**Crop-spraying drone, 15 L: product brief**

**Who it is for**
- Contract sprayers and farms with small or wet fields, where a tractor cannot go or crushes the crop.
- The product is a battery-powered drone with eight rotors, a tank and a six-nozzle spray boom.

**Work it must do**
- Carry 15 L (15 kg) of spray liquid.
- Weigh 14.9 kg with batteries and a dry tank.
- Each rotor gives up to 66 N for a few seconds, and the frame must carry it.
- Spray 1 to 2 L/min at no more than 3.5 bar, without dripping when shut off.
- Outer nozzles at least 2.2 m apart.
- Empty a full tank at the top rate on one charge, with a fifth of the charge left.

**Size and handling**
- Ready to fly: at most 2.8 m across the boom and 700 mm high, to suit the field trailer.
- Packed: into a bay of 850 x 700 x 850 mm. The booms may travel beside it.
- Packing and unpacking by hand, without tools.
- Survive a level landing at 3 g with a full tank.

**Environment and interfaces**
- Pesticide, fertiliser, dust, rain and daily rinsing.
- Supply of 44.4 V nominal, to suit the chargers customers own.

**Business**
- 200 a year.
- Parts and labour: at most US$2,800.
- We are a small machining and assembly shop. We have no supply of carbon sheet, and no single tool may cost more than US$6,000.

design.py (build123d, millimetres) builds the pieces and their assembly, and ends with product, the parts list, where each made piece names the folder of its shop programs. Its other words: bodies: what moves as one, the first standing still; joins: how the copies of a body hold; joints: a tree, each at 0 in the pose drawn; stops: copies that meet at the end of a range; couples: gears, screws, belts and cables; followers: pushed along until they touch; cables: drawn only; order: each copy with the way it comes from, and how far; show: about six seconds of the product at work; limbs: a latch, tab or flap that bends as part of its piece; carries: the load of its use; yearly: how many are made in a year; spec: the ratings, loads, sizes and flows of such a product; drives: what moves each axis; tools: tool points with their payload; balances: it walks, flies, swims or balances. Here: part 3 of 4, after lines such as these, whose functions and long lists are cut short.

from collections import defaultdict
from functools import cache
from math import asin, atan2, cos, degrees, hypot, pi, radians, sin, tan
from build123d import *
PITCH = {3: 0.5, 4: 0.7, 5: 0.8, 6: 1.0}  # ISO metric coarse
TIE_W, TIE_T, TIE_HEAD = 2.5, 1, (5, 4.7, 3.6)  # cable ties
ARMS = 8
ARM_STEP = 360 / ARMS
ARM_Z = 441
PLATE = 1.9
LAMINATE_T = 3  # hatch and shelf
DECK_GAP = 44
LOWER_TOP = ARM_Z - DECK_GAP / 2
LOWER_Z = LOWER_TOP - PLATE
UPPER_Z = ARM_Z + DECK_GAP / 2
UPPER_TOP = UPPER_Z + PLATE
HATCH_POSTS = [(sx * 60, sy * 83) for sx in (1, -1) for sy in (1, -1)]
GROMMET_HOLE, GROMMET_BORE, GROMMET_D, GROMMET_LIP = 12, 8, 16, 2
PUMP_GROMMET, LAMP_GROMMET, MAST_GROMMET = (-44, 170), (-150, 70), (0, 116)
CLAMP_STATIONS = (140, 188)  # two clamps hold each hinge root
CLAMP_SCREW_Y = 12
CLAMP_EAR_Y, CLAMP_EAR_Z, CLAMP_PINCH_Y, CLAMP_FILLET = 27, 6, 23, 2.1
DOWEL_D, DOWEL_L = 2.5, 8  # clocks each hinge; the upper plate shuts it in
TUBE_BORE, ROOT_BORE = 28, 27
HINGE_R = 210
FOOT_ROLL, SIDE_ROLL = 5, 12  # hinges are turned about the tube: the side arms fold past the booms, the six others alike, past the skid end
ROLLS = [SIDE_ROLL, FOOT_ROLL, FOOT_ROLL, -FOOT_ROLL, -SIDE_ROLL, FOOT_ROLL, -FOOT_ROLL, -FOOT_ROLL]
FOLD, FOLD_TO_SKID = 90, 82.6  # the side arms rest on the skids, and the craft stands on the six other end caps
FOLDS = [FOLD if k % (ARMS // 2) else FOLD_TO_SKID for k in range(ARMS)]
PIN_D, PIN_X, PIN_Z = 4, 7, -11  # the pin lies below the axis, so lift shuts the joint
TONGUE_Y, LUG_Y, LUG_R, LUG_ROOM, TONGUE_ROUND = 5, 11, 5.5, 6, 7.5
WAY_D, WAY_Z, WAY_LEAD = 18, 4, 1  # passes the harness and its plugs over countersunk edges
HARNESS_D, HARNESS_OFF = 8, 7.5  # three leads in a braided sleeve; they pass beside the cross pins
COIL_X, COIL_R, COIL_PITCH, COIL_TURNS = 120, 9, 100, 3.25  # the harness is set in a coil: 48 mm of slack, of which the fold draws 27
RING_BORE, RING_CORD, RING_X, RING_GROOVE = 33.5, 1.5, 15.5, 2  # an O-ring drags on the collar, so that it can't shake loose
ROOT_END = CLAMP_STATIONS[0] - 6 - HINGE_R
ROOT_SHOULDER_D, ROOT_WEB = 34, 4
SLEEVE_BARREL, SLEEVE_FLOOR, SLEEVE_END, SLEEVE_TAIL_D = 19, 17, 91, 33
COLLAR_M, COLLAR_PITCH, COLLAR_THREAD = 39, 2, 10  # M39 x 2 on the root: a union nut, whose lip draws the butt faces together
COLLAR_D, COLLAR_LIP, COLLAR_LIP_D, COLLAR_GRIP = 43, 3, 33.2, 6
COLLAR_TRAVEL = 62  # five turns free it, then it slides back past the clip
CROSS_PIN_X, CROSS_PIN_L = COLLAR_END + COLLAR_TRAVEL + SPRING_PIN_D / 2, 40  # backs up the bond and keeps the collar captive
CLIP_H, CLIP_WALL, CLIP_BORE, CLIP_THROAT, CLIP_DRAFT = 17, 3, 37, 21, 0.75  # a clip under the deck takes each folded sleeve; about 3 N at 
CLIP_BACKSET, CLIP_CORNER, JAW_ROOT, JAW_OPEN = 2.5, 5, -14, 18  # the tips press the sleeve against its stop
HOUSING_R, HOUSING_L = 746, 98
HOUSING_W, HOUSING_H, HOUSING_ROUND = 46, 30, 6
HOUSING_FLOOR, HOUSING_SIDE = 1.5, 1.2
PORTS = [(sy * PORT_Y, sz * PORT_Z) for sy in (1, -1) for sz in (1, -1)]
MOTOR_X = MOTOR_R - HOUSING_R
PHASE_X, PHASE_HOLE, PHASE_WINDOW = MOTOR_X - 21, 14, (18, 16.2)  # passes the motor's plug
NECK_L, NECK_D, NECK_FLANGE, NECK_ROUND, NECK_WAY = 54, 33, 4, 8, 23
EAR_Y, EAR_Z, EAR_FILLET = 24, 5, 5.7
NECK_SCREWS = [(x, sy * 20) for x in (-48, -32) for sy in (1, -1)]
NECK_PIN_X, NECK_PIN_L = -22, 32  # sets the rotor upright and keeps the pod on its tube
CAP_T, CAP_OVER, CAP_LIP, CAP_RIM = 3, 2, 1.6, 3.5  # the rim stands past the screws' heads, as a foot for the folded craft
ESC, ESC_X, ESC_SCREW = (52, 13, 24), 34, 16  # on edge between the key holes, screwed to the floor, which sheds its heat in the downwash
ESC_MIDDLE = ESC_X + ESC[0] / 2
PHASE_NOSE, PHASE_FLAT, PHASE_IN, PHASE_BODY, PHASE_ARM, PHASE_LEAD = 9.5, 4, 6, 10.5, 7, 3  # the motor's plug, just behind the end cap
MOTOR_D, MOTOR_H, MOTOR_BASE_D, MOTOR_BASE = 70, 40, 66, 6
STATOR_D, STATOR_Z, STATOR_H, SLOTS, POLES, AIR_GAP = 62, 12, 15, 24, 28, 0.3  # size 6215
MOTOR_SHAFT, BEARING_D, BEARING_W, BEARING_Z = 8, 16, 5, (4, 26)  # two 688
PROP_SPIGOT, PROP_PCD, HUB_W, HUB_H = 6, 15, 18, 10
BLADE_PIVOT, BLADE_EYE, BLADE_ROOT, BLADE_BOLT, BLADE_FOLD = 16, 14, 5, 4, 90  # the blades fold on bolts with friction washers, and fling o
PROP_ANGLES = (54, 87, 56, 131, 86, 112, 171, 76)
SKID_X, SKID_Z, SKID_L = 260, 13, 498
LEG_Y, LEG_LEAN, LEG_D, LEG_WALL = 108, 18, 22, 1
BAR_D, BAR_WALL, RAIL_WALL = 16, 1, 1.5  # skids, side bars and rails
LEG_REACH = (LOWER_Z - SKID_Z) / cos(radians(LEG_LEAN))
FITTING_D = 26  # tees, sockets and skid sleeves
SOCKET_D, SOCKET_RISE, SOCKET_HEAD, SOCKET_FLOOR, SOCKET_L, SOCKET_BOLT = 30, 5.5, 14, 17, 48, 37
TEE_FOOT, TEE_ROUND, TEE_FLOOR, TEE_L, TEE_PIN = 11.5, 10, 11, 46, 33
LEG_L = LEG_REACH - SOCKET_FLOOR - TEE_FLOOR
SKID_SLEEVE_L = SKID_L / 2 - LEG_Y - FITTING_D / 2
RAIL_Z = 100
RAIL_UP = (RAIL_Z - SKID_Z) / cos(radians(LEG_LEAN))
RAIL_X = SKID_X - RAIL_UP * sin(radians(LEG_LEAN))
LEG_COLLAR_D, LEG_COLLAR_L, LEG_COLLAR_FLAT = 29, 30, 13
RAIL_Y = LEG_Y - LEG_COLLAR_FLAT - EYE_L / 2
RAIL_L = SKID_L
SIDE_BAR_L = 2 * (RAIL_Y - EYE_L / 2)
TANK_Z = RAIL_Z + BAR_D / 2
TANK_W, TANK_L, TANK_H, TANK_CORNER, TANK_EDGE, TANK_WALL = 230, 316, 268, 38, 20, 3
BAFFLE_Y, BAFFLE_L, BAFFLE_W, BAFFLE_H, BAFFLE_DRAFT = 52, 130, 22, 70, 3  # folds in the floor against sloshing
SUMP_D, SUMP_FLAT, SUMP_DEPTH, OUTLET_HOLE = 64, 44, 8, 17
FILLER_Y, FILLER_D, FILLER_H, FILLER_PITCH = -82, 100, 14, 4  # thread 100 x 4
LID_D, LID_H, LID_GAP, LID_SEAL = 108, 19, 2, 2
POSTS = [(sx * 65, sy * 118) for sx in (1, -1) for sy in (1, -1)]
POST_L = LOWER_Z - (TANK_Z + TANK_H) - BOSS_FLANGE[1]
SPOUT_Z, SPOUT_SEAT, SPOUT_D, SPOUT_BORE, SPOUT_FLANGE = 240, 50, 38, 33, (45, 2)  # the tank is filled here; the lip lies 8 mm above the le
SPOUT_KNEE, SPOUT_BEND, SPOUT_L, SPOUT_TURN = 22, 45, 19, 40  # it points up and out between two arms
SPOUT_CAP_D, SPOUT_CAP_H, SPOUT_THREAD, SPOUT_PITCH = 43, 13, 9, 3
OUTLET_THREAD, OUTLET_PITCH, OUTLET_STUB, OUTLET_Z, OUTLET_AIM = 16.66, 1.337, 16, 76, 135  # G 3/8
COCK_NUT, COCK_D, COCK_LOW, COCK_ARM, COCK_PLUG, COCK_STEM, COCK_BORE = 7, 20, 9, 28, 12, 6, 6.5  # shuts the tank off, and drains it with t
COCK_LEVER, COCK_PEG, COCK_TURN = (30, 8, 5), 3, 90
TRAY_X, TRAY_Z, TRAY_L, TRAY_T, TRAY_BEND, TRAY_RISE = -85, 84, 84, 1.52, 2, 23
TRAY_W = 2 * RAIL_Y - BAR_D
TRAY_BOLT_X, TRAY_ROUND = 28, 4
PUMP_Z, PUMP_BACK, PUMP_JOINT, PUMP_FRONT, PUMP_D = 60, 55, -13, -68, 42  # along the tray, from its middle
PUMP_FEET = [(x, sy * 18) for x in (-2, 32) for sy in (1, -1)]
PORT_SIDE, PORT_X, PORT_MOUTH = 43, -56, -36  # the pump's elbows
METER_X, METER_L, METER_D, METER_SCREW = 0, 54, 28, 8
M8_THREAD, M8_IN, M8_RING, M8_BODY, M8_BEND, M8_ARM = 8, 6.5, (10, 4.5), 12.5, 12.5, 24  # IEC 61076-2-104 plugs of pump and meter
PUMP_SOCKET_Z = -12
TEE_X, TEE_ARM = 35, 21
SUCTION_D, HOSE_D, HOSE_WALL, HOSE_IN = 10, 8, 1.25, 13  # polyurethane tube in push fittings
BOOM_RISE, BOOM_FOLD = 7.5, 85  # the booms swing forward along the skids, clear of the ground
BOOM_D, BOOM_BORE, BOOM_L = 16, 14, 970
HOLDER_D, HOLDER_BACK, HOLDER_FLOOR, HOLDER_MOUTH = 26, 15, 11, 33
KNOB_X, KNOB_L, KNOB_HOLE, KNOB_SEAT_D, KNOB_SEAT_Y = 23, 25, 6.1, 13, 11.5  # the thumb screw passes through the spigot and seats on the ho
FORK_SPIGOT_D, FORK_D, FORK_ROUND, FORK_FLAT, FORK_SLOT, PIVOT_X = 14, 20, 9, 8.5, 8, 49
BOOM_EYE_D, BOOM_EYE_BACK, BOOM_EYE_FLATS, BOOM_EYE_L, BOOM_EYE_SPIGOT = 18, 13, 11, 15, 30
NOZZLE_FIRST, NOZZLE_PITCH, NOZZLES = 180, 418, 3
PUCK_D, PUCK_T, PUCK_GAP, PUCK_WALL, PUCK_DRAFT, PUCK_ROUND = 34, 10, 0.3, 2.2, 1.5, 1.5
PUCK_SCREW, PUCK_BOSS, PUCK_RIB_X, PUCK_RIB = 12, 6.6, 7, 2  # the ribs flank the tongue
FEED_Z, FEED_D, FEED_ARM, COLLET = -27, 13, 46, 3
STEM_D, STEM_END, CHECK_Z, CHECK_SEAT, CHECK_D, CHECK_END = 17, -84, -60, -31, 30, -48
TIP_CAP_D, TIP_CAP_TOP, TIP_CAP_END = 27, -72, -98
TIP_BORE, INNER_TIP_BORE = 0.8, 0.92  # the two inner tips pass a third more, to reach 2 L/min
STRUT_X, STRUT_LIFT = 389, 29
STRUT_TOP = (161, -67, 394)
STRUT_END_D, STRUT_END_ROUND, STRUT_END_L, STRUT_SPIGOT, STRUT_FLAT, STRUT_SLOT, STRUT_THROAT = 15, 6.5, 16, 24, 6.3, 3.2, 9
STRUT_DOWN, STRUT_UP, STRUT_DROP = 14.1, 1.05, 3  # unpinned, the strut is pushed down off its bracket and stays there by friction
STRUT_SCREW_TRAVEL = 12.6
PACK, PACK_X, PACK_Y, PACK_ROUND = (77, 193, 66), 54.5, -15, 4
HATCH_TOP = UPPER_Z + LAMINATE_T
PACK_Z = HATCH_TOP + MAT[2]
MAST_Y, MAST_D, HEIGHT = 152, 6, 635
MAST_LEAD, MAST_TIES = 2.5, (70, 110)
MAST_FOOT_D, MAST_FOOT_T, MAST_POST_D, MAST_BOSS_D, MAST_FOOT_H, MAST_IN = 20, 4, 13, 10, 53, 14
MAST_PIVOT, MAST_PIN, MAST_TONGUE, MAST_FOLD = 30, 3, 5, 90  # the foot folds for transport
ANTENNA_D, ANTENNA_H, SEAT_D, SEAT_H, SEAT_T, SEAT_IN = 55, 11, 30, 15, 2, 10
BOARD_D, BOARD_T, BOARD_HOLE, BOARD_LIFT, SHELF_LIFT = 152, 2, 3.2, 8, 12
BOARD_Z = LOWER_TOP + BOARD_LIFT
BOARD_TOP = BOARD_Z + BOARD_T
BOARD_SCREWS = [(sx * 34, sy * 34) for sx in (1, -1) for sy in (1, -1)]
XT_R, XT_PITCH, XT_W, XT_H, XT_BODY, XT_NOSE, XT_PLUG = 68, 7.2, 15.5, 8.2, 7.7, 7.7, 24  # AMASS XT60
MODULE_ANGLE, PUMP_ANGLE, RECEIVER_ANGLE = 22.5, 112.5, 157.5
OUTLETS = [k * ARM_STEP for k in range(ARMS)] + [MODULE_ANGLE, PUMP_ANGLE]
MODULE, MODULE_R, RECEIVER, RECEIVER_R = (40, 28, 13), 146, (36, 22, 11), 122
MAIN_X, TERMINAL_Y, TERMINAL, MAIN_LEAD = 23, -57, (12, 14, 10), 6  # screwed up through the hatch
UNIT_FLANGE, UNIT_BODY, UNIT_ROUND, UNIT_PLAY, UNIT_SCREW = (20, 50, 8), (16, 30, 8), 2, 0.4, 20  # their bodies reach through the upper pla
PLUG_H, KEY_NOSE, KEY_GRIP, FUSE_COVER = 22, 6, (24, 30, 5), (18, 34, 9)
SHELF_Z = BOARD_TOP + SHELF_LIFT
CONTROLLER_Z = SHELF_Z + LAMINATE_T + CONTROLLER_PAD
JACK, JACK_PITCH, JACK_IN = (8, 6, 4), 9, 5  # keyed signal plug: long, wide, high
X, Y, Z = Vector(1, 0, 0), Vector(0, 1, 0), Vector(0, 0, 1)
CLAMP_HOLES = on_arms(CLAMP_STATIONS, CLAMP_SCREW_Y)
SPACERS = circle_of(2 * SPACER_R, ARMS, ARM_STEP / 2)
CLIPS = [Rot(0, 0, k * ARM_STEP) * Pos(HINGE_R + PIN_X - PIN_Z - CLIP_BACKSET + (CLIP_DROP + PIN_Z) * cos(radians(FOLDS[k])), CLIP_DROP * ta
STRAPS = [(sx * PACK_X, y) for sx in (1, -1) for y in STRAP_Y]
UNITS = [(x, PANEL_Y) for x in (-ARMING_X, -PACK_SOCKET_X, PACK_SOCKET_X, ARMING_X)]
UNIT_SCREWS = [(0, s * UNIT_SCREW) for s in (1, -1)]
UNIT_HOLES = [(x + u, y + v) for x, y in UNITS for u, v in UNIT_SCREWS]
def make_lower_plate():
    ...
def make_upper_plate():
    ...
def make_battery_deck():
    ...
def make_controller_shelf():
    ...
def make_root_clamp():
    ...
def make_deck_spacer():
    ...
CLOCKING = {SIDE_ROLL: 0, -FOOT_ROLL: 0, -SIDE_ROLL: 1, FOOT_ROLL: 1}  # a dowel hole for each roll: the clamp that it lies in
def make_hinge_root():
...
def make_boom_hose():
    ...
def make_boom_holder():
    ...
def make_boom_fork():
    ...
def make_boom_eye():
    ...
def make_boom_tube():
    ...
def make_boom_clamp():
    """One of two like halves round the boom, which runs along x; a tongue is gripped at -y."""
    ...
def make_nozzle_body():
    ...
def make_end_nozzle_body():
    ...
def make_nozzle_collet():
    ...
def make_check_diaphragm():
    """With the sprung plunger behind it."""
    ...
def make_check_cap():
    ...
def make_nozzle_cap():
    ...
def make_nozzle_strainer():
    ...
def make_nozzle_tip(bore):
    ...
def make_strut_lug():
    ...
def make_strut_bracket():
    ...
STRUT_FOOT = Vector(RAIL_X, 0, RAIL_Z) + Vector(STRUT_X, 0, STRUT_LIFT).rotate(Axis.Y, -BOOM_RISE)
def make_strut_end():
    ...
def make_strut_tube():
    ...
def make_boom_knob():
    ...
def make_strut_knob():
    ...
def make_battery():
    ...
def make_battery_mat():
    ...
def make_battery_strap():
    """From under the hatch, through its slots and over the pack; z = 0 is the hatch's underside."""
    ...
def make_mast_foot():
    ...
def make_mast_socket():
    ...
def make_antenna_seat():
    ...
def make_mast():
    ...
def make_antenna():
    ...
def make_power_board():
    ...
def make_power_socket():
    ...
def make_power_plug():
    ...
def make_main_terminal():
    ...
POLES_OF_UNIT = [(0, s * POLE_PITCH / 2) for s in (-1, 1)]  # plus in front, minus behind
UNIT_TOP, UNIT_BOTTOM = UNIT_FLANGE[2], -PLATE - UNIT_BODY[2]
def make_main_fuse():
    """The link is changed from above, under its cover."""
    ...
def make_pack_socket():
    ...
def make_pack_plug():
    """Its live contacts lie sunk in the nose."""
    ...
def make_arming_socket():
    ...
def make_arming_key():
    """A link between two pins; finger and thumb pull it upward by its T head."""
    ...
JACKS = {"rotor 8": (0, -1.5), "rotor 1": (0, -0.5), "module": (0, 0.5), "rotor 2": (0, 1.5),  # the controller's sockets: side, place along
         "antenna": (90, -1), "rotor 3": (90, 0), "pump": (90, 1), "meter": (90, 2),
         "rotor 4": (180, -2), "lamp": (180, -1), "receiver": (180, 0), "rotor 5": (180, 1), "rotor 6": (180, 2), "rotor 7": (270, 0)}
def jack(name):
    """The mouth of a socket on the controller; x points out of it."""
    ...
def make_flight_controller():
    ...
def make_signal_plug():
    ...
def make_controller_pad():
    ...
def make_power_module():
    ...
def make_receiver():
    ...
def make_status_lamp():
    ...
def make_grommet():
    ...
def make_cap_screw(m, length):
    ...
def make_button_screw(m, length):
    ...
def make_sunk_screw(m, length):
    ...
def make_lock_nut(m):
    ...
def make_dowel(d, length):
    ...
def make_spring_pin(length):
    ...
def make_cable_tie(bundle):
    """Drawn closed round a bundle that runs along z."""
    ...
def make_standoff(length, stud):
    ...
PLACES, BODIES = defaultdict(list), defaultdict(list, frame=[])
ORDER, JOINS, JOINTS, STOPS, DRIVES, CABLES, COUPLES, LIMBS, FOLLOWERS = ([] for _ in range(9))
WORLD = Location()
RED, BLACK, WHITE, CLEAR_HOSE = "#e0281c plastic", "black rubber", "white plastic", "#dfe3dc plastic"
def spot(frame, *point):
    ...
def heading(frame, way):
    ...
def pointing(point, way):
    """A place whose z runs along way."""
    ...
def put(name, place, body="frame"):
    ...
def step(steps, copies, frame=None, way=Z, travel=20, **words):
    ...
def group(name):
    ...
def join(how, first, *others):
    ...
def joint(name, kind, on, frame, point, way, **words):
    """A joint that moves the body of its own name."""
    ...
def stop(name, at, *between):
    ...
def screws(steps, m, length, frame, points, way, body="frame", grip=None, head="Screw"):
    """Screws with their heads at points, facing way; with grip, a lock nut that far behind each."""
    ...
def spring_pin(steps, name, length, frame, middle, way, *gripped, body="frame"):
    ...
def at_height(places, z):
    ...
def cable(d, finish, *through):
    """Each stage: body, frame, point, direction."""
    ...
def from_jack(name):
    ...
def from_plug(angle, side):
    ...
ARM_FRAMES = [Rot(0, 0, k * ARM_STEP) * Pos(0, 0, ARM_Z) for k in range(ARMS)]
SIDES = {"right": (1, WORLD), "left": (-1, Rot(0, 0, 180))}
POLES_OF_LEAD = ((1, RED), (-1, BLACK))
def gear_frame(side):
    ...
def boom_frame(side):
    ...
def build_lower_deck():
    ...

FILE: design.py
def build_electronics(plate):
    steps = group("power board")
    board = step(steps, put("Power board", Pos(0, 0, BOARD_Z)))
    outlets = [Rot(0, 0, angle) * Pos(XT_R, 0, BOARD_TOP) for angle in OUTLETS]
    sockets = step(steps, [put("Power socket", place) for place in outlets], WORLD)
    join("solder", board, *sockets, *step(steps, [put("Main terminal", Pos(sx * MAIN_X, TERMINAL_Y, BOARD_TOP)) for sx in (1, -1)], WORLD))
    step(ORDER, "@power board", WORLD, Z, 45)
    step(ORDER, [put("Long standoff", Pos(p)) for p in at_height(BOARD_SCREWS, BOARD_TOP)], WORLD)
    shelf = step(ORDER, put("Controller shelf", Pos(0, 0, SHELF_Z)), WORLD, Z, 30)
    screws(ORDER, 3, 8, WORLD, at_height(BOARD_SCREWS, SHELF_Z + LAMINATE_T), Z)
    pad = step(ORDER, put("Controller pad", Pos(0, 0, SHELF_Z + LAMINATE_T)), WORLD)
    controller = step(ORDER, put("Flight controller", Pos(0, 0, CONTROLLER_Z)), WORLD)
    join("glue", pad, shelf, controller)  # the pad is self-adhesive and peels off
    module, receiver = Rot(0, 0, MODULE_ANGLE) * Pos(MODULE_R, 0, LOWER_TOP), Rot(0, 0, RECEIVER_ANGLE) * Pos(RECEIVER_R, 0, LOWER_TOP)
    join("glue", plate, *step(ORDER, [put("Power module", module), put("Receiver", receiver)], WORLD, Z, 45))  # foam tape
    for socket, place in zip(sockets, outlets):
        join("press", socket, step(ORDER, put("Power plug", place), place, X, XT_NOSE + 2))  # every plug holds by sprung contacts and pulls off by hand
    for name in JACKS:
        place = Pos(0, 0, CONTROLLER_Z) * jack(name)
        join("press", controller, step(ORDER, put("Signal plug", place), place, X, JACK_IN + 2))
    for side, colour in POLES_OF_LEAD:
        cable(2, colour, from_plug(MODULE_ANGLE, side), ("frame", module, (-MODULE[0] / 2, side * XT_PITCH / 2, 8), X))
    cable(2.5, BLACK, from_jack("module"), ("frame", module, (-MODULE[0] / 2 - 32, 10, 24), (1, 0, -0.4)), ("frame", module, (-MODULE[0] / 2, 10, 9), X))
    cable(2, BLACK, from_jack("receiver"), ("frame", receiver, (-RECEIVER[0] / 2 - 26, 0, 22), (1, 0, -0.6)), ("frame", receiver, (-RECEIVER[0] / 2, 0, 7), X))


def build_gear(side):
    frame, steps = gear_frame(side), group(f"{side} gear")
    skid = step(steps, put("Skid", frame * Pos(0, SKID_L / 2, 0) * Rot(90, 0, 90)))
    for s in (1, -1):
        leg = frame * Pos(0, s * LEG_Y, 0)
        tee = step(steps, put("Skid tee", leg), leg, s * Y, SKID_L / 2)
        spring_pin(steps, "Tee pin", FITTING_D, leg, (0, 0, 0), X, tee, skid)
        pipe = step(steps, put("Leg", leg * Pos(0, 0, TEE_FLOOR)), leg, Z, TEE_L)
        spring_pin(steps, "Tee pin", FITTING_D, leg, (0, 0, TEE_PIN), s * Y, tee, pipe)
        join("glue", pipe, tee, step(steps, put("Leg collar", leg * Pos(0, 0, RAIL_UP)), leg, Z, LEG_L))
        sleeve = step(steps, put("Skid sleeve", leg * pointing((0, s * FITTING_D / 2, 0), s * Y)), leg, s * Y, SKID_SLEEVE_L + 5)
        plug = step(steps, put("Skid plug", frame * pointing((0, s * SKID_L / 2, 0), s * Y)), leg, s * Y)
        join("glue", sleeve, skid, plug)
        join("press", skid, plug)
    step(ORDER, f"@{side} gear", frame, -Z, SOCKET_L)
    for s in (1, -1):
        screws(ORDER, 5, 35, frame, [(0, s * (LEG_Y + FITTING_D / 2), LEG_REACH - SOCKET_BOLT)], s * Y, grip=FITTING_D)
    frame, steps = boom_frame(side), group(f"{side} side bar")
    bar = step(steps, put("Side bar", frame * Pos(0, SIDE_BAR_L / 2, 0) * Rot(90, 0, 0)))
    holder = step(steps, put("Boom holder", frame * Rot(90 - 90 * SIDES[side][0], 0, 0)), frame, Y, SIDE_BAR_L)
    screws(steps, 4, 10, frame, [(-HOLDER_BACK, 0, 0)], -X)
    level = SIDES[side][1] * Pos(RAIL_X, 0, RAIL_Z)
    eyes = [step(steps, put("Rail eye", level * Pos(0, s * (LEG_Y - LEG_COLLAR_FLAT), 0) * Rot(s * 90, 0, 0)), level, s * Y) for s in (1, -1)]
    join("glue", bar, holder, *eyes)
    step(ORDER, f"@{side} side bar", level, X, 60)
    return holder


def build_tank():
    steps = group("tank")
    tank = step(steps, put("Tank", Pos(0, 0, TANK_Z)))
    sump, filler = Pos(0, 0, TANK_Z - SUMP_DEPTH), Pos(0, FILLER_Y, TANK_Z + TANK_H)
    join("weld", tank, step(steps, put("Filler neck", filler), WORLD))  # spin-welded
    rise = SUMP_DEPTH + BAFFLE_H + 40
    step(steps, [put("Outlet body", sump), put("Outlet seal", sump * Pos(0, 0, TANK_WALL - 0.4))], path=[[0, 0, rise], [0, FILLER_Y, 0], [0, 0, TANK_H]])
    step(steps, put("Outlet nut", sump), WORLD, -Z)
    elbow = sump * Rot(0, 0, OUTLET_AIM)
    body, cock = step(steps, [put("Outlet elbow", elbow), put("Outlet cock", elbow, "cock")], WORLD, -Z)
    joint("cock", "hinge", "frame", elbow, (0, 0, -OUTLET_DROP), Z, range=[0, COCK_TURN], holds_by=[body, cock])
    stop("cock", 0, cock, body)
    stop("cock", COCK_TURN, cock, body)
    spout = Location(Plane((0, -TANK_L / 2, TANK_Z + SPOUT_Z), x_dir=Z.rotate(Axis.Y, SPOUT_TURN), z_dir=-Y))
    join("weld", tank, step(steps, put("Filling spout", spout), spout), *step(steps, [put("Tank boss", Pos(p)) for p in at_height(POSTS, TANK_Z + TANK_H)], WORLD))
    mouth = spout * SPOUT_MOUTH
    step(steps, [put("Spout cap", mouth, "spout cap"), put("Spout seal", mouth * Pos(0, 0, -0.3), "spout cap")], mouth)
    joint("spout cap", "screw", "frame", mouth, (0, 0, 0), Z, pitch=SPOUT_PITCH, range=[0, 360 * SPOUT_THREAD / SPOUT_PITCH], comes_out=True)
    lid = step(steps, [put("Lid", filler * Pos(0, 0, LID_GAP), "lid"), put("Lid seal", filler * Pos(0, 0, FILLER_H - 0.3), "lid")], WORLD)[0]
    joint("lid", "screw", "frame", filler, (0, 0, 0), Z, pitch=FILLER_PITCH, range=[0, 360 * (FILLER_H - LID_GAP) / FILLER_PITCH], comes_out=True)  # for cleaning; then it slides out between the posts
    step(steps, [put("Tank post", Pos(p)) for p in at_height(POSTS, LOWER_Z - POST_L)], WORLD)
    step(ORDER, "@tank", WORLD, -Z, 420)
    screws(ORDER, 5, 50, WORLD, at_height(POSTS, LOWER_TOP), Z)
    rails = step(ORDER, [put("Tank rail", Pos(-RAIL_L / 2, s * RAIL_Y, RAIL_Z) * Rot(0, 90, 0)) for s in (1, -1)], WORLD, X, RAIL_L + 20)
    for rail, s in zip(rails, (1, -1)):
        join("press", rail, *[step(ORDER, put("Rail plug", pointing((sx * RAIL_L / 2, s * RAIL_Y, RAIL_Z), sx * X)), WORLD, sx * X) for sx in (1, -1)])
        screws(ORDER, 5, 60, WORLD, [(sx * RAIL_X, s * (LEG_Y + LEG_COLLAR_FLAT), RAIL_Z) for sx in (1, -1)], s * Y)
    cable(SUCTION_D, CLEAR_HOSE, *[("frame", elbow, (COCK_ARM - depth, 0, -OUTLET_DROP), X) for depth in (HOSE_IN, 0)],  # every hose lies in a push fitting's collet and O-ring
          *[("frame", PUMP_FRAME, (METER_X + METER_L / 2 - depth, PORT_SIDE, 0), -X) for depth in (0, HOSE_IN)])


PUMP_FRAME = Pos(TRAY_X, 0, PUMP_Z)
TEE_FRAME = PUMP_FRAME * Pos(TEE_X, -PORT_SIDE, 0)


def build_pump():
    frame, steps = PUMP_FRAME, group("pump")
    motor, head, diaphragm, rotor = step(steps, [put("Pump motor", frame), put("Pump head", frame), put("Pump diaphragm", frame), put("Pump rotor", frame, "pump")])
    join("press", head, diaphragm)  # its rim is clamped in the head
    suction, delivery = (step(steps, put(name, frame * pointing((PORT_MOUTH - HOSE_IN, s * PORT_SIDE, 0), X)), frame, X) for name, s in (("Meter hose", 1), ("Delivery hose", -1)))
    join("press", suction, head, step(steps, put("Flow meter", frame * Pos(METER_X, PORT_SIDE, 0)), frame, X))
    join("press", delivery, head, step(steps, put("Hose tee", TEE_FRAME), frame, X))
    step(steps, put("Pump tray", Pos(TRAY_X, 0, TRAY_Z)), frame)
    screws(steps, 4, 8, frame, at_height(PUMP_FEET, PUMP_HANG + TRAY_T), Z)
    screws(steps, 3, 8, frame, at_height([*METER_SCREWS, TEE_SCREW], PUMP_HANG + TRAY_T), Z)
    step(ORDER, "@pump", WORLD, -Z, 110)
    for s in (1, -1):
        for sx in (1, -1):  # the nuts come in by the tray's open ends
            x = TRAY_X + sx * TRAY_BOLT_X
            screws(ORDER, 4, 25, WORLD, [(x, s * (RAIL_Y + BAR_D / 2), RAIL_Z)], s * Y)
            step(ORDER, put("Lock nut M4", pointing((x, s * (TRAY_W / 2 - TRAY_T), RAIL_Z), -s * Y)), path=[[0, -10 * s, 0], [22 * sx, 0, 0], [0, 0, -120]])
    joint("pump", "hinge", "frame", frame, (0, 0, 0), X)
    DRIVES.append({"joint": "pump", "by": [motor, rotor], "rated": 0.15, "peak": 0.3, "speed": 18000})
    grommet = Pos(*PUMP_GROMMET, 0)
    pump_plug = frame * Location(Plane((PUMP_BACK, 0, PUMP_SOCKET_Z), x_dir=Y, z_dir=X))
    meter_plug = frame * Location(Plane((METER_X, PORT_SIDE + METER_D / 2, 0), x_dir=X, z_dir=Y))
    for place in (pump_plug, meter_plug):
        step(ORDER, put("Cable plug", place), place, Z, M8_IN + 2)
    step(ORDER, put("Lead tie", grommet * Pos(0, 0, LOWER_TOP + GROMMET_LIP + TIE_HEAD[1] / 2)), in_place="tied")  # the leads hang by it
    leads = [(2, RED, from_plug(PUMP_ANGLE, 1), (-1, -1)), (2, BLACK, from_plug(PUMP_ANGLE, -1), (1, -1)), (2, WHITE, from_jack("pump"), (1, 1)), (2, BLACK, from_jack("meter"), (-1, 1))]
    for d, colour, start, (u, v) in leads:  # down behind the tank
        run = [start, ("frame", grommet, (1.3 * u, -24, 442 + 2 * v), Y), *[("frame", grommet, (1.3 * u, 1.3 * v, z), -Z) for z in (LOWER_TOP + 7, LOWER_Z - 10, RAIL_Z)],
               ("frame", grommet, (1.3 * u, -60, PUMP_Z + PUMP_SOCKET_Z - 1.3 * v), -Y)]
        if (u, v) == (-1, 1):
            cable(d, colour, *run[:-1], ("frame", meter_plug, (M8_ARM + 16, 0, M8_BEND + 30), -Z), ("frame", meter_plug, (M8_ARM, 0, M8_BEND), -X))
        else:
            cable(d, colour, *run, ("frame", pump_plug, (M8_ARM, -1.3 * v, M8_BEND + 1.3 * u), -X))


ESC_PLACE = Pos(ESC_MIDDLE, 0, HOUSING_FLOOR - HOUSING_H / 2)


def build_rotor(k, frame, arm):
    """The motor on its housing, with the neck that clamps it to the tube."""
    steps, rotor, motor = group(f"motor {k + 1}"), f"rotor {k + 1}", frame * Pos(MOTOR_X, 0, HOUSING_H / 2)
    spun = motor * Rot(0, 0, PROP_ANGLES[k] - k * ARM_STEP)
    housing = step(steps, put("Motor housing", frame, arm))
    join("snap", housing, step(steps, put("Lead bush", frame * Pos(PHASE_X, 0, HOUSING_H / 2), arm), frame, Z, 5))
    parts = [put(name, motor, arm) for name in ("Motor base", "Motor stator", "Motor windings")] + [put("Motor bearing", motor * Pos(0, 0, z), arm) for z in BEARING_Z]
    parts += [put("Motor magnets", spun, rotor), put("Motor bell", spun, rotor)]
    step(steps, parts, frame)
    screws(steps, 4, 6, motor, at_height(MOTOR_SCREWS, -HOUSING_FLOOR), -Z, arm)
    controller = step(steps, put("Speed controller", frame * ESC_PLACE, arm), frame, X, HOUSING_L - ESC_X + 5)
    screws(steps, 3, 6, frame, [(ESC_MIDDLE + s * ESC_SCREW, 0, -HOUSING_H / 2) for s in (1, -1)], -Z, arm, head="Button screw")
    plug = frame * ESC_PLACE * ESC_SOCKET
    join("press", controller, step(steps, put("Motor plug", plug, arm), frame, X))
    step(steps, put("End cap", frame * Pos(HOUSING_L, 0, 0) * Rot(90, 90, 0), arm), frame, X)
    screws(steps, 3, 10, frame, [(HOUSING_L + CAP_T, y, z) for y, z in PORTS], X, arm)
    neck = step(steps, put("Mount neck", frame, arm), frame, -X)
    screws(steps, 3, 12, frame, [(-NECK_FLANGE, y, z) for y, z in PORTS], -X, arm)
    step(ORDER, f"@motor {k + 1}", frame, X, NECK_L + 5)
    spring_pin(ORDER, "Neck pin", NECK_PIN_L, frame, (NECK_PIN_X, 0, 0), Z, neck, body=arm)
    screws(ORDER, 3, 10, frame, at_height(NECK_SCREWS, EAR_Z - 0.3), Z, arm)
    joint(rotor, "hinge", arm, motor, (0, 0, 0), -Z if k % 2 else Z)
    DRIVES.append({"joint": rotor, "by": [parts[0], parts[-1]], "rated": 1.3, "peak": 1.9, "speed": 33600})  # hover with a full tank takes 0.96 N m at 4300 rpm; 66 N of thrust, 1.65 at 5600
    for i in (-1, 0, 1):  # the phase leads run back beside the controller, and up through the bush
        z, side = i * PHASE_LEAD, -HOUSING_W / 2 + 2 * PHASE_LEAD
        cable(PHASE_LEAD, BLACK, (arm, plug, (PHASE_BODY / 2, -PHASE_ARM, z), -Y), (arm, plug, (-PHASE_IN, side, z), -X), (arm, frame, (MOTOR_X, side, z), -X),
              (arm, frame, (PHASE_X + z, 0, HOUSING_H / 2), Z), (arm, motor, (PHASE_X - MOTOR_X + z, 0, STATOR_Z - 4), Z))
    return neck, spun * Pos(0, 0, MOTOR_H)

def build_arm(k):
    n, level, arm, collar, roll = k + 1, ARM_FRAMES[k], f"arm {k + 1}", f"collar {k + 1}", ROLLS[k]
    frame, steps = level * Pos(HINGE_R, 0, 0) * Rot(roll, 0, 0), group(f"arm {n}")
    root = step(steps, put("Hinge root", frame))
    sleeve = step(steps, put("Hinge sleeve", frame, arm), frame, X)
    drag = step(steps, put("Collar ring", frame * pointing((RING_X, 0, 0), X), arm), in_place="opened")
    join("press", root, step(steps, put("Hinge pin", frame * pointing((PIN_X, -LUG_Y, PIN_Z), Y)), frame, Y, 2 * LUG_Y + 5))  # the collar shuts it in; driven out, it frees the arm
    ring = step(steps, put("Lock collar", frame, collar), frame, X, SLEEVE_END + COLLAR_THREAD + 2)
    pipe = step(steps, put(TUBES[roll], frame * Pos(SLEEVE_FLOOR, 0, 0) * Rot(0, 90, 0), arm), frame, X, SLEEVE_END)
    pin = spring_pin(steps, "Arm pin", CROSS_PIN_L, frame, (CROSS_PIN_X, 0, 0), -Y, sleeve, body=arm)
    clamps = [step(steps, put("Root clamp", level * Pos(r, 0, 0)), level, -X, -ROOT_END) for r in CLAMP_STATIONS[::-1]][::-1]  # the root lines them up before they meet the plate
    join("press", clamps[CLOCKING[roll]], step(steps, put("Dowel", level * Pos(CLAMP_STATIONS[CLOCKING[roll]], 0, ROOT_BORE / 2)), level, Z, DOWEL_L + 2))
    screws(steps, 3, 12, level, [(r, CLAMP_PINCH_Y, CLAMP_EAR_Z) for r in CLAMP_STATIONS], Z)
    join("clamp", root, *clamps)
    step(ORDER, f"@arm {n}", level, Z, DECK_GAP + 5)
    screws(ORDER, 3, 8, level, [(r, s * CLAMP_SCREW_Y, LOWER_Z - ARM_Z) for r in CLAMP_STATIONS for s in (1, -1)], -Z, head="Button screw")
    housing = level * Pos(HOUSING_R, 0, 0)
    joint(collar, "turn-slide", arm, frame, (0, 0, 0), X, range={"slide": [0, COLLAR_TRAVEL], "turn": [0, COLLAR_TURN]}, holds_by=[drag, ring])
    COUPLES.append({"follows": f"{collar}.slide", "drive": f"{collar}.turn", "ratio": COLLAR_PITCH / 360, "between": [ring, root]})  # once off its thread it needs no more turns
    joint(arm, "hinge", "frame", frame, (PIN_X, 0, PIN_Z), Y, range=[0, FOLDS[k]], after={f"{collar}.turn": COLLAR_TURN, f"rotor {n}": PARKED[k], **folded_blades(k)}, holds_by=[ring, root], lifted=True)
    for jaw, s in ((f"jaw {n}a", 1), (f"jaw {n}b", -1)):
        box = [[JAW_ROOT, min(0, s * COLLAR_D), -1], [COLLAR_D, max(0, s * COLLAR_D), CLIP_H + 1]]
        LIMBS.append({"name": jaw, "of": f"Arm clip-{n}", "box": box, "at": spot(CLIPS[k], JAW_ROOT, s * JAW_R, CLIP_H / 2), "axis": heading(CLIPS[k], s * Z), "range": [0, JAW_OPEN]})
        FOLLOWERS.append({"joint": jaw, "between": [jaw, sleeve], "toward": -1})
    neck, seat = build_rotor(k, housing, arm)
    join("glue", sleeve, pipe)
    join("clamp", neck, pipe)
    stop(f"{collar}.slide", COLLAR_TRAVEL, ring, pin)
    stop(arm, 0, sleeve, root)
    stop(arm, FOLDS[k], *((sleeve, root) if FOLDS[k] == FOLD else (pipe, f"Skid-{1 + 2 * k // ARMS}")))
    coil = [(arm, frame * Rot(-90 * i, 0, 0), (COIL_X + i * COIL_PITCH / 4, 0, COIL_R), (COIL_PITCH, 2 * pi * COIL_R, 0)) for i in range(round(4 * COIL_TURNS) + 1)]
    run = [("frame", frame, (ROOT_END + 20, 0, 2), X), ("frame", frame, (-ROOT_WEB - 20, 0, WAY_Z), X), (arm, frame, (SLEEVE_FLOOR + 14, 0, WAY_Z), X), (arm, frame, (CROSS_PIN_X, 0, HARNESS_OFF), X), *coil,
           (arm, housing, (NECK_PIN_X, HARNESS_OFF, 0), X), (arm, housing * ESC_PLACE, (-ESC[0] / 2, 0, HARNESS_D), X)]
    cable(HARNESS_D, "black fabric", from_plug(k * ARM_STEP, 0), *run)  # the 14 AWG pair in its braided sleeve
    cable(2, WHITE, from_jack(f"rotor {n}"), *run)  # the signal lead goes into the same sleeve
    return seat


def build_upper_deck():
    steps = group("upper deck")
    plate = step(steps, put("Upper plate", Pos(0, 0, UPPER_Z)))
    mast = Pos(0, MAST_Y, UPPER_TOP)
    foot, knee = step(steps, [put("Mast foot", mast), put("Mast socket", mast, "mast")], WORLD)
    screws(steps, 4, 8, mast, [(0, 0, -PLATE)], -Z)
    join("snap", plate, step(steps, put("Grommet", Pos(*MAST_GROMMET, UPPER_TOP)), WORLD, Z, 8))
    fuse, left, right, arming = units = [Pos(p) for p in at_height(UNITS, UPPER_TOP)]
    _, *sockets, switch = step(steps, [put(name, place) for name, place in zip(("Main fuse", "Pack socket", "Pack socket", "Arming socket"), units)], WORLD)
    screws(steps, 3, 8, WORLD, at_height(UNIT_HOLES, UPPER_Z), -Z, head="Button screw")
    step(ORDER, "@upper deck", WORLD)
    screws(ORDER, 3, 8, WORLD, at_height(CLAMP_HOLES + SPACERS, UPPER_TOP), Z, head="Button screw")
    rod_copy = step(ORDER, put("Mast", mast * Pos(0, 0, MAST_FOOT_H - MAST_IN), "mast"), WORLD)
    seat = step(ORDER, put("Antenna seat", Pos(0, MAST_Y, HEIGHT - ANTENNA_H - SEAT_H), "mast"), WORLD)
    join("glue", rod_copy, knee, seat)
    join("glue", seat, step(ORDER, put("Antenna", Pos(0, MAST_Y, HEIGHT - ANTENNA_H), "mast"), WORLD))  # foam tape
    join("tie", rod_copy, *step(ORDER, [put("Mast tie", mast * Pos(0, -MAST_LEAD / 2, z) * Rot(0, 0, 90), "mast") for z in MAST_TIES], in_place="tied"))
    joint("mast", "hinge", "frame", mast, (0, 0, MAST_PIVOT), Y, range=[0, MAST_FOLD], holds_by=[foot, knee])
    stop("mast", 0, knee, foot)
    stop("mast", MAST_FOLD, knee, foot)
    cable(MAST_LEAD, BLACK, from_jack("antenna"), ("frame", WORLD, (3, MAST_GROMMET[1] - 22, 453), Y), ("frame", WORLD, (*MAST_GROMMET, UPPER_TOP), Z),
          *[("mast", mast, (0, -(MAST_D + MAST_LEAD) / 2, z), Z) for z in MAST_TIES], ("mast", Pos(0, MAST_Y, HEIGHT - ANTENNA_H), (0, -20, 0), Z))
    hatch = step(ORDER, put("Battery deck", Pos(0, 0, UPPER_Z)), WORLD)
    screws(ORDER, 3, 10, WORLD, at_height(HATCH_POSTS, HATCH_TOP), Z, head="Countersunk screw")
    join("glue", hatch, *step(ORDER, [put("Battery mat", Pos(p)) for p in at_height(STRAPS, HATCH_TOP)], WORLD))
    packs = step(ORDER, [put("Battery", Pos(sx * PACK_X, PACK_Y, PACK_Z)) for sx in (1, -1)], WORLD)
    for i, strap in enumerate(step(ORDER, [put("Battery strap", Pos(p)) for p in at_height(STRAPS, UPPER_Z)], in_place="threaded")):
        join("tie", strap, packs[i // 2], hatch)  # threaded before the deck goes on, and shut by hook and loop
    front, top, (plus, minus) = PACK_Y - PACK[1] / 2, PACK_Z + PACK[2], POLES_OF_UNIT
    for sx, place, socket in zip((-1, 1), (left, right), sockets):  # each pack has its own plug, and leaves with it
        join("press", socket, step(ORDER, put("Pack plug", place), WORLD))
        for pole, x, colour in ((plus, 80, RED), (minus, 68, BLACK)):
            cable(MAIN_LEAD, colour, ("frame", WORLD, (sx * x, front + 10, top), Z), *[("frame", place, (*pole, z), -Z) for z in (top - UPPER_TOP - 6, UNIT_TOP + PLUG_H)])
    join("press", switch, step(ORDER, put("Arming key", arming), WORLD))
    # Under the plate, wired before it goes on: left plus to the fuse and on to the board, left minus through the key to right plus, right minus to the board
    below = lambda unit, pole, way: ("frame", unit, (*pole, UNIT_BOTTOM), way)
    behind = lambda unit, way: ("frame", unit, (0, UNIT_BODY[1] / 2, UNIT_BOTTOM + UNIT_BODY[2] / 2), way)
    terminal = lambda sx: [("frame", WORLD, (sx * MAIN_X, TERMINAL_Y + y, BOARD_TOP + TERMINAL[2] / 2), Y) for y in (-TERMINAL[1], 2)]
    under = lambda x, y, way: ("frame", WORLD, (x, y, UPPER_Z - MAIN_LEAD), way)
    cable(MAIN_LEAD, RED, below(left, plus, -Z), below(fuse, plus, Z))
    cable(MAIN_LEAD, RED, behind(fuse, Y), under(-62, -104, (2, 1, -0.5)), *terminal(-1))
    cable(MAIN_LEAD, BLACK, behind(left, Y), under(-20, -107, X), under(62, -107, X), behind(arming, -Y))
    cable(MAIN_LEAD, RED, below(arming, plus, -Z), below(right, plus, Z))
    cable(MAIN_LEAD, BLACK, below(right, minus, -Z), ("frame", right, (-3, 30, -34), (-0.3, 1, 0)), *terminal(1))


def boom_clamp(steps, frame, body):
    """Two halves bolted round the boom and a tongue that is in place."""
    for half in (frame, frame * Rot(0, 180, 0)):
        step(steps, put("Boom clamp", half, body), half)
    screws(steps, 3, 25, frame, [(0, s * PUCK_SCREW, PUCK_T) for s in (1, -1)], Z, body, grip=2 * PUCK_T)


def build_boom(side, holder):
    sx, frame, boom, fork = SIDES[side][0], boom_frame(side), f"{side} boom", f"{side} fork"
    upright = frame * Rot(-90 * sx, 0, 0)  # the fork's pivot stands upright, and leans in, so that the folded boom lies on its stop
    steps, pivot, front = group(boom), upright * Pos(PIVOT_X, 0, 0), -sx * Y
    start = PIVOT_X + BOOM_EYE_L
    pipe = step(steps, put("Boom tube", frame * pointing((start, 0, 0), X), boom))
    eye = step(steps, put("Boom eye", pivot, boom), frame, -X, BOOM_EYE_SPIGOT + 5)
    join("glue", pipe, eye)
    join("press", pipe, step(steps, put("Tube plug", frame * pointing((start + BOOM_L, 0, 0), X), boom), frame, X))
    feed = None
    for i in range(NOZZLES):
        place, last = frame * Pos(NOZZLE_FIRST + i * NOZZLE_PITCH, 0, 0), i == NOZZLES - 1
        parts = [put(name, place, boom) for name in ("End nozzle body" if last else "Nozzle body", "Nozzle strainer", "Nozzle tip" if i else "Inner nozzle tip", "Nozzle cap")]
        parts += [put(name, place * Pos(0, 0, CHECK_Z), boom) for name in ("Check diaphragm", "Check cap")]
        parts += [put("Nozzle collet", place * pointing((s * FEED_ARM, 0, FEED_Z), s * X), boom) for s in ((-1,) if last else (-1, 1))]
        step(steps, parts, frame, X)
        if feed:
            join("press", feed, parts[0])
        boom_clamp(steps, place * Rot(90, 90 - 90 * sx, 0), boom)
        if not last:
            feed = step(steps, put("Boom hose", place * pointing((FEED_ARM - HOSE_IN, 0, FEED_Z), X), boom), frame, X)
            join("press", feed, parts[0])
    lug = step(steps, put("Strut lug", frame * Pos(STRUT_X, 0, 0) * Rot(90, 0, 0), boom), frame)
    boom_clamp(steps, frame * Pos(STRUT_X, 0, 0) * Rot(-90, 90 + 90 * sx, 0), boom)
    foot, top = (Vector(sx * x, y, z) for x, y, z in (STRUT_FOOT, STRUT_TOP))
    up = (top - foot).normalized()
    lower, upper = (Location(Plane(point, x_dir=way, z_dir=way.cross(pin))) for point, way, pin in ((foot, up, -Y), (top, -up, Y)))
    strut = f"{side} strut"
    ends = [step(steps, put("Strut end", lower, strut), WORLD)]
    screws(steps, 4, 12, WORLD, [foot - Y * STRUT_FLAT], -Y, strut)
    stay = step(steps, put("Strut tube", lower * pointing((STRUT_END_L, 0, 0), X), strut), lower, X, STRUT_SPIGOT + 5)
    ends.append(step(steps, put("Strut end", upper, strut), upper, -X, STRUT_SPIGOT + 5))
    join("glue", stay, *ends)
    prongs = step(steps, put("Boom fork", upright, fork), frame, -X, 30)
    screws(steps, 5, 25, pivot, [front * FORK_FLAT], front, fork, grip=2 * FORK_FLAT)
    step(ORDER, f"@{boom}", frame, X, 40)
    knob, pin, number = f"{side} knob", f"{side} strut knob", list(SIDES).index(side) + 1
    step(ORDER, put("Boom knob", frame * pointing(Vector(KNOB_X, 0, 0) + front * KNOB_SEAT_Y, front), knob), frame, front, KNOB_L + 2)
    step(ORDER, put("Strut knob", pointing(top + Y * STRUT_FLAT, Y), pin), WORLD, Y, 14)
    joint(knob, "screw", "frame", frame, (KNOB_X, 0, 0), front, pitch=PITCH[6], range=[0, KNOB_TURN], comes_out=True)
    joint(fork, "slide", "frame", frame, (0, 0, 0), X, range=[0, FORK_TRAVEL], after={knob: KNOB_TURN, pin: STRUT_KNOB_TURN}, comes_out=True, holds_by=[BODIES[knob][0], prongs])  # the hose is pulled from the first nozzle before
    joint(boom, "hinge", fork, pivot, (0, 0, 0), Y, range=[0, BOOM_FOLD], after={pin: STRUT_KNOB_TURN, strut: -STRUT_DROP}, holds_by=[ends[1], f"Strut bracket-{number}"])
    joint(strut, "hinge", boom, frame, (STRUT_X, 0, STRUT_LIFT), Y, range=[-STRUT_DOWN, STRUT_UP], after={pin: STRUT_KNOB_TURN}, holds_by=[ends[0], lug])
    joint(pin, "screw", strut, WORLD, top, Y, pitch=PITCH[4], range=[0, STRUT_KNOB_TURN], comes_out=True)
    stop(fork, 0, prongs, holder)
    stop(boom, 0, eye, prongs)
    stop(boom, BOOM_FOLD, eye, prongs)
    stop(strut, -STRUT_DOWN, ends[1], "Tank-1")
    stop(strut, STRUT_UP, ends[1], f"Strut bracket-{number}")
    inlet = [(boom, frame, (NOZZLE_FIRST - FEED_ARM + depth, 0, FEED_Z), X) for depth in (-COLLET, HOSE_IN)]
    port = X if sx > 0 else -Z
    outlet = [("frame", TEE_FRAME, port * (TEE_ARM - depth), port) for depth in (HOSE_IN, 0)]
    sag = [((90, -34, 54), X)] if sx > 0 else [((-80, -43, 13), -X), ((-180, -25, 36), (-1, 0.2, 0.4))]
    cable(HOSE_D, CLEAR_HOSE, *outlet, *[("frame", WORLD, point, way) for point, way in sag], *inlet)


def folded_blades(k):
    return {f"blade {k + 1}{letter}": way * BLADE_FOLD for letter, way in (("a", 1), ("b", -1))}


def build_propeller(k, seat):
    rotor, hand = f"rotor {k + 1}", "Right" if k % 2 else "Left"
    places = dict(zip(folded_blades(k), (seat, seat * Rot(0, 0, 180))))
    hub, *blades = step(ORDER, [put(f"{hand} propeller", seat, rotor), *[put(f"{hand} blade", place, name) for name, place in places.items()]], seat)
    screws(ORDER, 3, 16, seat, at_height(PROP_SCREWS, HUB_H), Z, rotor)
    for (name, place), blade in zip(places.items(), blades):
        joint(name, "hinge", rotor, place, (BLADE_PIVOT, 0, HUB_H / 2), Z, range=[-BLADE_FOLD, BLADE_FOLD], holds_by=[hub, blade])
        stop(name, -BLADE_FOLD, blade, hub)
        stop(name, BLADE_FOLD, blade, hub)


PARKED = [(PROP_ANGLES[k] - k * ARM_STEP - 90) * (1 if k % 2 else -1) % 360 for k in range(ARMS)]  # turn that lays each hub across its arm, so that the blades fold back along it
COLLAR_TURN = 360 * COLLAR_TRAVEL / COLLAR_PITCH
KNOB_TURN = 360 * KNOB_L / PITCH[6]
STRUT_KNOB_TURN = round(360 * STRUT_SCREW_TRAVEL / PITCH[4])
FORK_TRAVEL = HOLDER_MOUTH - HOLDER_FLOOR


def build():
    build_electronics(build_lower_deck())
    seats = [build_arm(k) for k in range(ARMS)]
    holders = {side: build_gear(side) for side in SIDES}
    build_tank()
    build_pump()
    build_upper_deck()
    for side in SIDES:
        build_boom(side, holders[side])
    for k, seat in enumerate(seats):
        build_propeller(k, seat)


build()


def copies(name, piece):
    return [place * piece for place in PLACES[name]]


if __name__ == "__main__":
    assembly = Compound(children=[
        *copies("Lower plate", make_lower_plate()),  # Lower plate
        *copies("Root clamp", make_root_clamp()),  # Root clamp
        *copies("Arm clip", make_arm_clip()),  # Arm clip
        *copies("Deck spacer", make_deck_spacer()),  # Deck spacer
        *copies("Short standoff", make_standoff(BOARD_LIFT, 0)),  # Short standoff
        *copies("Strut bracket", make_strut_bracket()),  # Strut bracket
        *copies("Tank post", make_tank_post()),  # Tank post
        *copies("Leg socket", make_leg_socket()),  # Leg socket
        *copies("Grommet", make_grommet()),  # Grommet
        *copies("Status lamp", make_status_lamp()),  # Status lamp
        *copies("Power board", make_power_board()),  # Power board
        *copies("Power socket", make_power_socket()),  # Power socket
        *copies("Main terminal", make_main_terminal()),  # Main terminal
        *copies("Long standoff", make_standoff(SHELF_LIFT, 6)),  # Long standoff
        *copies("Controller shelf", make_controller_shelf()),  # Controller shelf
        *copies("Controller pad", make_controller_pad()),  # Controller pad
        *copies("Flight controller", make_flight_controller()),  # Flight controller
        *copies("Power module", make_power_module()),  # Power module
        *copies("Receiver", make_receiver()),  # Receiver
        *copies("Main fuse", make_main_fuse()),  # Main fuse
        *copies("Power plug", make_power_plug()),  # Power plug
        *copies("Signal plug", make_signal_plug()),  # Signal plug
        *copies("Skid", make_skid()),  # Skid
        *copies("Skid tee", make_skid_tee()),  # Skid tee
        *copies("Leg", make_leg()),  # Leg
        *copies("Tee pin", make_spring_pin(FITTING_D)),  # Tee pin
        *copies("Leg collar", make_leg_collar()),  # Leg collar
        *copies("Skid sleeve", make_skid_sleeve()),  # Skid sleeve
        *copies("Skid plug", make_skid_plug()),  # Skid plug
        *copies("Side bar", make_side_bar()),  # Side bar
        *copies("Boom holder", make_boom_holder()),  # Boom holder
        *copies("Rail eye", make_rail_eye()),  # Rail eye
        *copies("Tank", make_tank()),  # Tank
        *copies("Filler neck", make_filler_neck()),  # Filler neck
        *copies("Filling spout", make_filling_spout()),  # Filling spout
        *copies("Spout cap", make_spout_cap()),  # Spout cap
        *copies("Spout seal", make_spout_seal()),  # Spout seal
        *copies("Tank boss", make_tank_boss()),  # Tank boss
        *copies("Outlet body", make_outlet_body()),  # Outlet body
        *copies("Outlet seal", make_outlet_seal()),  # Outlet seal
        *copies("Outlet nut", make_outlet_nut()),  # Outlet nut
        *copies("Outlet elbow", make_outlet_elbow()),  # Outlet elbow
        *copies("Outlet cock", make_outlet_cock()),  # Outlet cock
        *copies("Lid", make_lid()),  # Lid
        *copies("Lid seal", make_lid_seal()),  # Lid seal
        *copies("Tank rail", make_tank_rail()),  # Tank rail
        *copies("Rail plug", make_tube_plug(BAR_D - 2 * RAIL_WALL)),  # Rail plug
        *copies("Tube plug", make_tube_plug(BOOM_BORE)),  # Tube plug
        *copies("Pump motor", make_pump_motor()),  # Pump motor
        *copies("Pump head", make_pump_head()),  # Pump head
        *copies("Pump diaphragm", make_pump_diaphragm()),  # Pump diaphragm
        *copies("Pump rotor", make_pump_rotor()),  # Pump rotor
        *copies("Meter hose", make_meter_hose()),  # Meter hose
        *copies("Delivery hose", make_delivery_hose()),  # Delivery hose
        *copies("Flow meter", make_flow_meter()),  # Flow meter
        *copies("Hose tee", make_hose_tee()),  # Hose tee
        *copies("Pump tray", make_pump_tray()),  # Pump tray
        *copies("Cable plug", make_cable_plug()),  # Cable plug
        *copies("Lead tie", make_cable_tie(5.7)),  # Lead tie
        *copies("Hinge root", make_hinge_root()),  # Hinge root
        *copies("Collar ring", make_collar_ring()),  # Collar ring
        *copies("Hinge sleeve", make_hinge_sleeve()),  # Hinge sleeve
        *copies("Hinge pin", make_dowel(PIN_D, 2 * LUG_Y)),  # Hinge pin
        *copies("Lock collar", make_lock_collar()),  # Lock collar
        *copies("Arm tube", make_arm_tube(FOOT_ROLL)),  # Arm tube
        *copies("Counter arm tube", make_arm_tube(-FOOT_ROLL)),  # Counter arm tube
        *copies("Right arm tube", make_arm_tube(SIDE_ROLL)),  # Right arm tube
        *copies("Left arm tube", make_arm_tube(-SIDE_ROLL)),  # Left arm tube
        *copies("Arm pin", make_spring_pin(CROSS_PIN_L)),  # Arm pin
        *copies("Neck pin", make_spring_pin(NECK_PIN_L)),  # Neck pin
        *copies("Dowel", make_dowel(DOWEL_D, DOWEL_L)),  # Dowel
        *copies("Motor housing", make_motor_housing()),  # Motor housing
        *copies("Motor base", make_motor_base()),  # Motor base
        *copies("Motor stator", make_motor_stator()),  # Motor stator
        *copies("Motor windings", make_motor_windings()),  # Motor windings
        *copies("Motor bearing", make_motor_bearing()),  # Motor bearing
        *copies("Motor magnets", make_motor_magnets()),  # Motor magnets
        *copies("Motor bell", make_motor_bell()),  # Motor bell
        *copies("Lead bush", make_lead_bush()),  # Lead bush
        *copies("Speed controller", make_speed_controller()),  # Speed controller
        *copies("Motor plug", make_motor_plug()),  # Motor plug
        *copies("End cap", make_end_cap()),  # End cap
        *copies("Mount neck", make_mount_neck()),  # Mount neck
        *copies("Upper plate", make_upper_plate()),  # Upper plate
        *copies("Mast foot", make_mast_foot()),  # Mast foot
        *copies("Mast socket", make_mast_socket()),  # Mast socket
        *copies("Pack socket", make_pack_socket()),  # Pack socket
        *copies("Mast", make_mast()),  # Mast
        *copies("Antenna seat", make_antenna_seat()),  # Antenna seat
        *copies("Antenna", make_antenna()),  # Antenna
        *copies("Arming socket", make_arming_socket()),  # Arming socket
        *copies("Mast tie", make_cable_tie(MAST_D + MAST_LEAD)),  # Mast tie
        *copies("Battery deck", make_battery_deck()),  # Battery deck
        *copies("Battery mat", make_battery_mat()),  # Battery mat
        *copies("Battery", make_battery()),  # Battery
        *copies("Battery strap", make_battery_strap()),  # Battery strap
        *copies("Pack plug", make_pack_plug()),  # Pack plug
        *copies("Arming key", make_arming_key()),  # Arming key
        *copies("Boom tube", make_boom_tube()),  # Boom tube
        *copies("Boom eye", make_boom_eye()),  # Boom eye
        *copies("Nozzle body", make_nozzle_body()),  # Nozzle body
        *copies("Check diaphragm", make_check_diaphragm()),  # Check diaphragm
        *copies("Check cap", make_check_cap()),  # Check cap
        *copies("Nozzle strainer", make_nozzle_strainer()),  # Nozzle strainer
        *copies("Nozzle tip", make_nozzle_tip(TIP_BORE)),  # Nozzle tip
        *copies("Inner nozzle tip", make_nozzle_tip(INNER_TIP_BORE)),  # Inner nozzle tip
        *copies("Nozzle cap", make_nozzle_cap()),  # Nozzle cap
        *copies("Nozzle collet", make_nozzle_collet()),  # Nozzle collet
        *copies("Boom clamp", make_boom_clamp()),  # Boom clamp
        *copies("Boom hose", make_boom_hose()),  # Boom hose
        *copies("End nozzle body", make_end_nozzle_body()),  # End nozzle body
        *copies("Strut lug", make_strut_lug()),  # Strut lug
        *copies("Strut end", make_strut_end()),  # Strut end
        *copies("Strut tube", make_strut_tube()),  # Strut tube
        *copies("Boom fork", make_boom_fork()),  # Boom fork
        *copies("Boom knob", make_boom_knob()),  # Boom knob
        *copies("Strut knob", make_strut_knob()),  # Strut knob
        *copies("Left propeller", make_propeller_hub()),  # Left propeller
        *copies("Left blade", make_left_blade()),  # Left blade
        *copies("Right propeller", make_propeller_hub()),  # Right propeller
        *copies("Right blade", make_right_blade()),  # Right blade
        *copies("Button screw M3x8", make_button_screw(3, 8)),  # Button screw M3x8
        *copies("Button screw M3x12", make_button_screw(3, 12)),  # Button screw M3x12
        *copies("Button screw M3x6", make_button_screw(3, 6)),  # Button screw M3x6
        *copies("Button screw M4x12", make_button_screw(4, 12)),  # Button screw M4x12
        *copies("Countersunk screw M3x10", make_sunk_screw(3, 10)),  # Countersunk screw M3x10
        *copies("Lock nut M3", make_lock_nut(3)),  # Lock nut M3
        *copies("Lock nut M4", make_lock_nut(4)),  # Lock nut M4
        *copies("Lock nut M5", make_lock_nut(5)),  # Lock nut M5
        *copies("Screw M3x10", make_cap_screw(3, 10)),  # Screw M3x10
        *copies("Screw M3x12", make_cap_screw(3, 12)),  # Screw M3x12
        *copies("Screw M3x16", make_cap_screw(3, 16)),  # Screw M3x16
        *copies("Screw M3x25", make_cap_screw(3, 25)),  # Screw M3x25
        *copies("Screw M3x5", make_cap_screw(3, 5)),  # Screw M3x5
        *copies("Screw M3x8", make_cap_screw(3, 8)),  # Screw M3x8
        *copies("Screw M4x10", make_cap_screw(4, 10)),  # Screw M4x10
        *copies("Screw M4x12", make_cap_screw(4, 12)),  # Screw M4x12
        *copies("Screw M4x25", make_cap_screw(4, 25)),  # Screw M4x25
        *copies("Screw M4x6", make_cap_screw(4, 6)),  # Screw M4x6
        *copies("Screw M4x8", make_cap_screw(4, 8)),  # Screw M4x8
        *copies("Screw M5x25", make_cap_screw(5, 25)),  # Screw M5x25
        *copies("Screw M5x35", make_cap_screw(5, 35)),  # Screw M5x35
        *copies("Screw M5x50", make_cap_screw(5, 50)),  # Screw M5x50
        *copies("Screw M5x60", make_cap_screw(5, 60)),  # Screw M5x60
    ])


def made(material, finish, *names, **words):
    return {name: {"folder": name.lower().replace(" ", "_"), "material": material, "finish": finish, **words} for name in names}


def bought(sold_as, *parts):
    """Each part: name, material, finish, grams, and more words if it has any."""
    return {name: {"bought": sold_as, "material": material, "finish": finish, "grams": grams, **(more[0] if more else {})} for name, material, finish, grams, *more in parts}


def threads(male, d, *runs, pitch=None):
    return {"threads": [{"male": male, "d": d, "pitch": pitch or PITCH[d], "from": list(start), "to": list(end)} for start, end in runs]}


def down(places, top, depth):
    return [((x, y, top), (x, y, top - depth)) for x, y in places]


def check_thread(male, z):
    return threads(male, 24, ((CHECK_SEAT + 9, 0, z), (CHECK_SEAT, 0, z)), pitch=1.5)


def tip_thread(male):
    return threads(male, STEM_D, ((0, 0, TIP_CAP_TOP), (0, 0, STEM_END)), pitch=1.5)


def both(first, second):
    return {"threads": first["threads"] + second["threads"]}


def m8_socket(mouth, way):
    return threads(False, M8_THREAD, (mouth, tuple(Vector(mouth) - way * (M8_IN + 0.5))), pitch=1)


NOZZLE_THREADS = both(check_thread(True, CHECK_Z), tip_thread(True))
PUMP_THREADS = both(threads(False, 4, *down(PUMP_FEET, PUMP_HANG, 7)), m8_socket((PUMP_BACK, 0, PUMP_SOCKET_Z), X))
METER_THREADS = both(threads(False, 3, *down([(s * METER_SCREW, 0) for s in (1, -1)], PUMP_HANG, 8)), m8_socket((0, METER_D / 2, 0), Y))
UNIT_THREADS = threads(False, 3, *down(UNIT_SCREWS, 0, -UNIT_TOP))
ALLOY, STRONG, SHEET, CARBON = "aluminium 6061-T6", "aluminium 7075-T6", "aluminium 5052-H32", "carbon fibre"
DARK, PLASTIC, BRIGHT, GREEN = "black anodised", "black plastic", "natural anodised aluminium", "#18b890 plastic"
SOFT = {"flexible": True}
NOZZLE = "spray nozzle holder for 8 mm tube, with 0.5 bar diaphragm check, 50 mesh strainer, cap and flat fan tip: 110-01, 0.4 L/min at 3 bar, for the two inner ones, 110-0075, 0.3 L/min, for the others"
FASTENERS = {"Screw": "ISO4762", "Button screw": "ISO7380", "Countersunk screw": "ISO10642", "Lock nut": "ISO10511"}

product = {
    "name": "Agricultural spraying octocopter, 15 kg",
    "yearly": 200,
    "pieces": {
        **made("phenolic laminate", PLASTIC, "Battery deck", "Controller shelf"),
        **made(ALLOY, "red anodised", "Root clamp"),
        **made(ALLOY, DARK, "Deck spacer", "Hinge sleeve", "Mount neck", "Leg socket", "Leg", "Side bar", "Skid tee", "Leg collar", "Rail eye", "Tank post",
               "Boom holder", "Strut lug", "Strut end", "Antenna seat"),
        **made(STRONG, DARK, "Lower plate", "Upper plate", "Boom fork", "Boom eye"),
        **made(ALLOY, DARK, "Hinge root", **threads(True, COLLAR_M, ((-COLLAR_THREAD, 0, 0), (0, 0, 0)), pitch=COLLAR_PITCH)),
        **made(ALLOY, DARK, "Lock collar", **threads(False, COLLAR_M, ((-COLLAR_THREAD, 0, 0), (THREAD_END, 0, 0)), pitch=COLLAR_PITCH)),
        **made(STRONG, BRIGHT, "Skid", "Tank rail"),
        **made("aluminium 6063-T6", DARK, "Motor housing"),
        **made(SHEET, DARK, "Strut bracket", "Pump tray"),
        **made("PA6-GF30", PLASTIC, "End cap", "Boom clamp"),
        **made("acetal (POM)", PLASTIC, "Arm clip"),
        **made("foam", BLACK, "Skid sleeve", "Battery mat"),  # closed-cell EPDM foam
        **made("rubber EPDM", BLACK, "Skid plug"),
        **made("HDPE", WHITE, "Tank"),
        **made("FR4", "green plastic", "Power board"),
        **{name: bought(f"carbon fibre tube 30 x 28, cut and drilled for a roll of {roll} degrees", (name, CARBON, PLASTIC, 73))[name] for roll, name in TUBES.items()},
        **bought("carbon fibre tube 16 x 14", ("Boom tube", CARBON, PLASTIC, 71)),
        **bought("carbon fibre tube 14 x 12", ("Strut tube", CARBON, PLASTIC, 30)),
        **bought("carbon fibre rod 6", ("Mast", CARBON, PLASTIC, 6)),
        **bought("tube end plug or cap, plug for tube dia. 16 x 1-2", ("Tube plug", "LDPE", PLASTIC, 1)),
        **bought("tube end plug or cap, plug for tube dia. 16 x 1.5-2", ("Rail plug", "LDPE", PLASTIC, 1)),
        **bought("brushless outrunner motor 6215, 150 KV, 48 V 1400 W",
                 ("Motor base", "aluminium", DARK, 48, threads(False, 4, *down(MOTOR_SCREWS, 0, -MOTOR_BASE))), ("Motor stator", "steel", "blackened steel", 115),
                 ("Motor windings", "copper", "copper", 55), ("Motor bearing", "steel", "steel", 4), ("Motor magnets", "steel", "steel", 40),
                 ("Motor bell", "aluminium", DARK, 64, threads(False, 3, *down(PROP_SCREWS, MOTOR_H, 7.5)))),
        **bought("rubber snap bush 14 x 12 for a 1.5 mm wall", ("Lead bush", "rubber", BLACK, 0.3)),
        **bought("potted brushless speed controller 48 V 40 A, with a sleeved harness of 0.8 m and a keyed motor socket",
                 ("Speed controller", "aluminium", DARK, 50, threads(False, 3, *down([(s * ESC_SCREW, 0) for s in (1, -1)], 0, -6)))),
        **bought("keyed angled motor plug with 3 pins, 60 V, 40 A peak", ("Motor plug", "PA6", "yellow plastic", 3)),
        **bought("folding carbon propeller 22 x 7 with friction hinges, anticlockwise", ("Left propeller", "aluminium", DARK, 16), ("Left blade", CARBON, PLASTIC, 20)),
        **bought("folding carbon propeller 22 x 7 with friction hinges, clockwise", ("Right propeller", "aluminium", DARK, 16), ("Right blade", CARBON, PLASTIC, 20)),
        **bought("spin-weld tank neck 100 x 4", ("Filler neck", "HDPE", WHITE, 27, threads(True, FILLER_D, ((0, 0, FILLER_H), (0, 0, LID_GAP)), pitch=FILLER_PITCH))),
        **bought("vented drum lid 100 mm with EPDM seal",
                 ("Lid", "PP", "#1c2a6b plastic", 48, threads(False, FILLER_D, ((0, 0, 0), (0, 0, FILLER_H - LID_GAP)), pitch=FILLER_PITCH)), ("Lid seal", "rubber EPDM", BLACK, 5)),
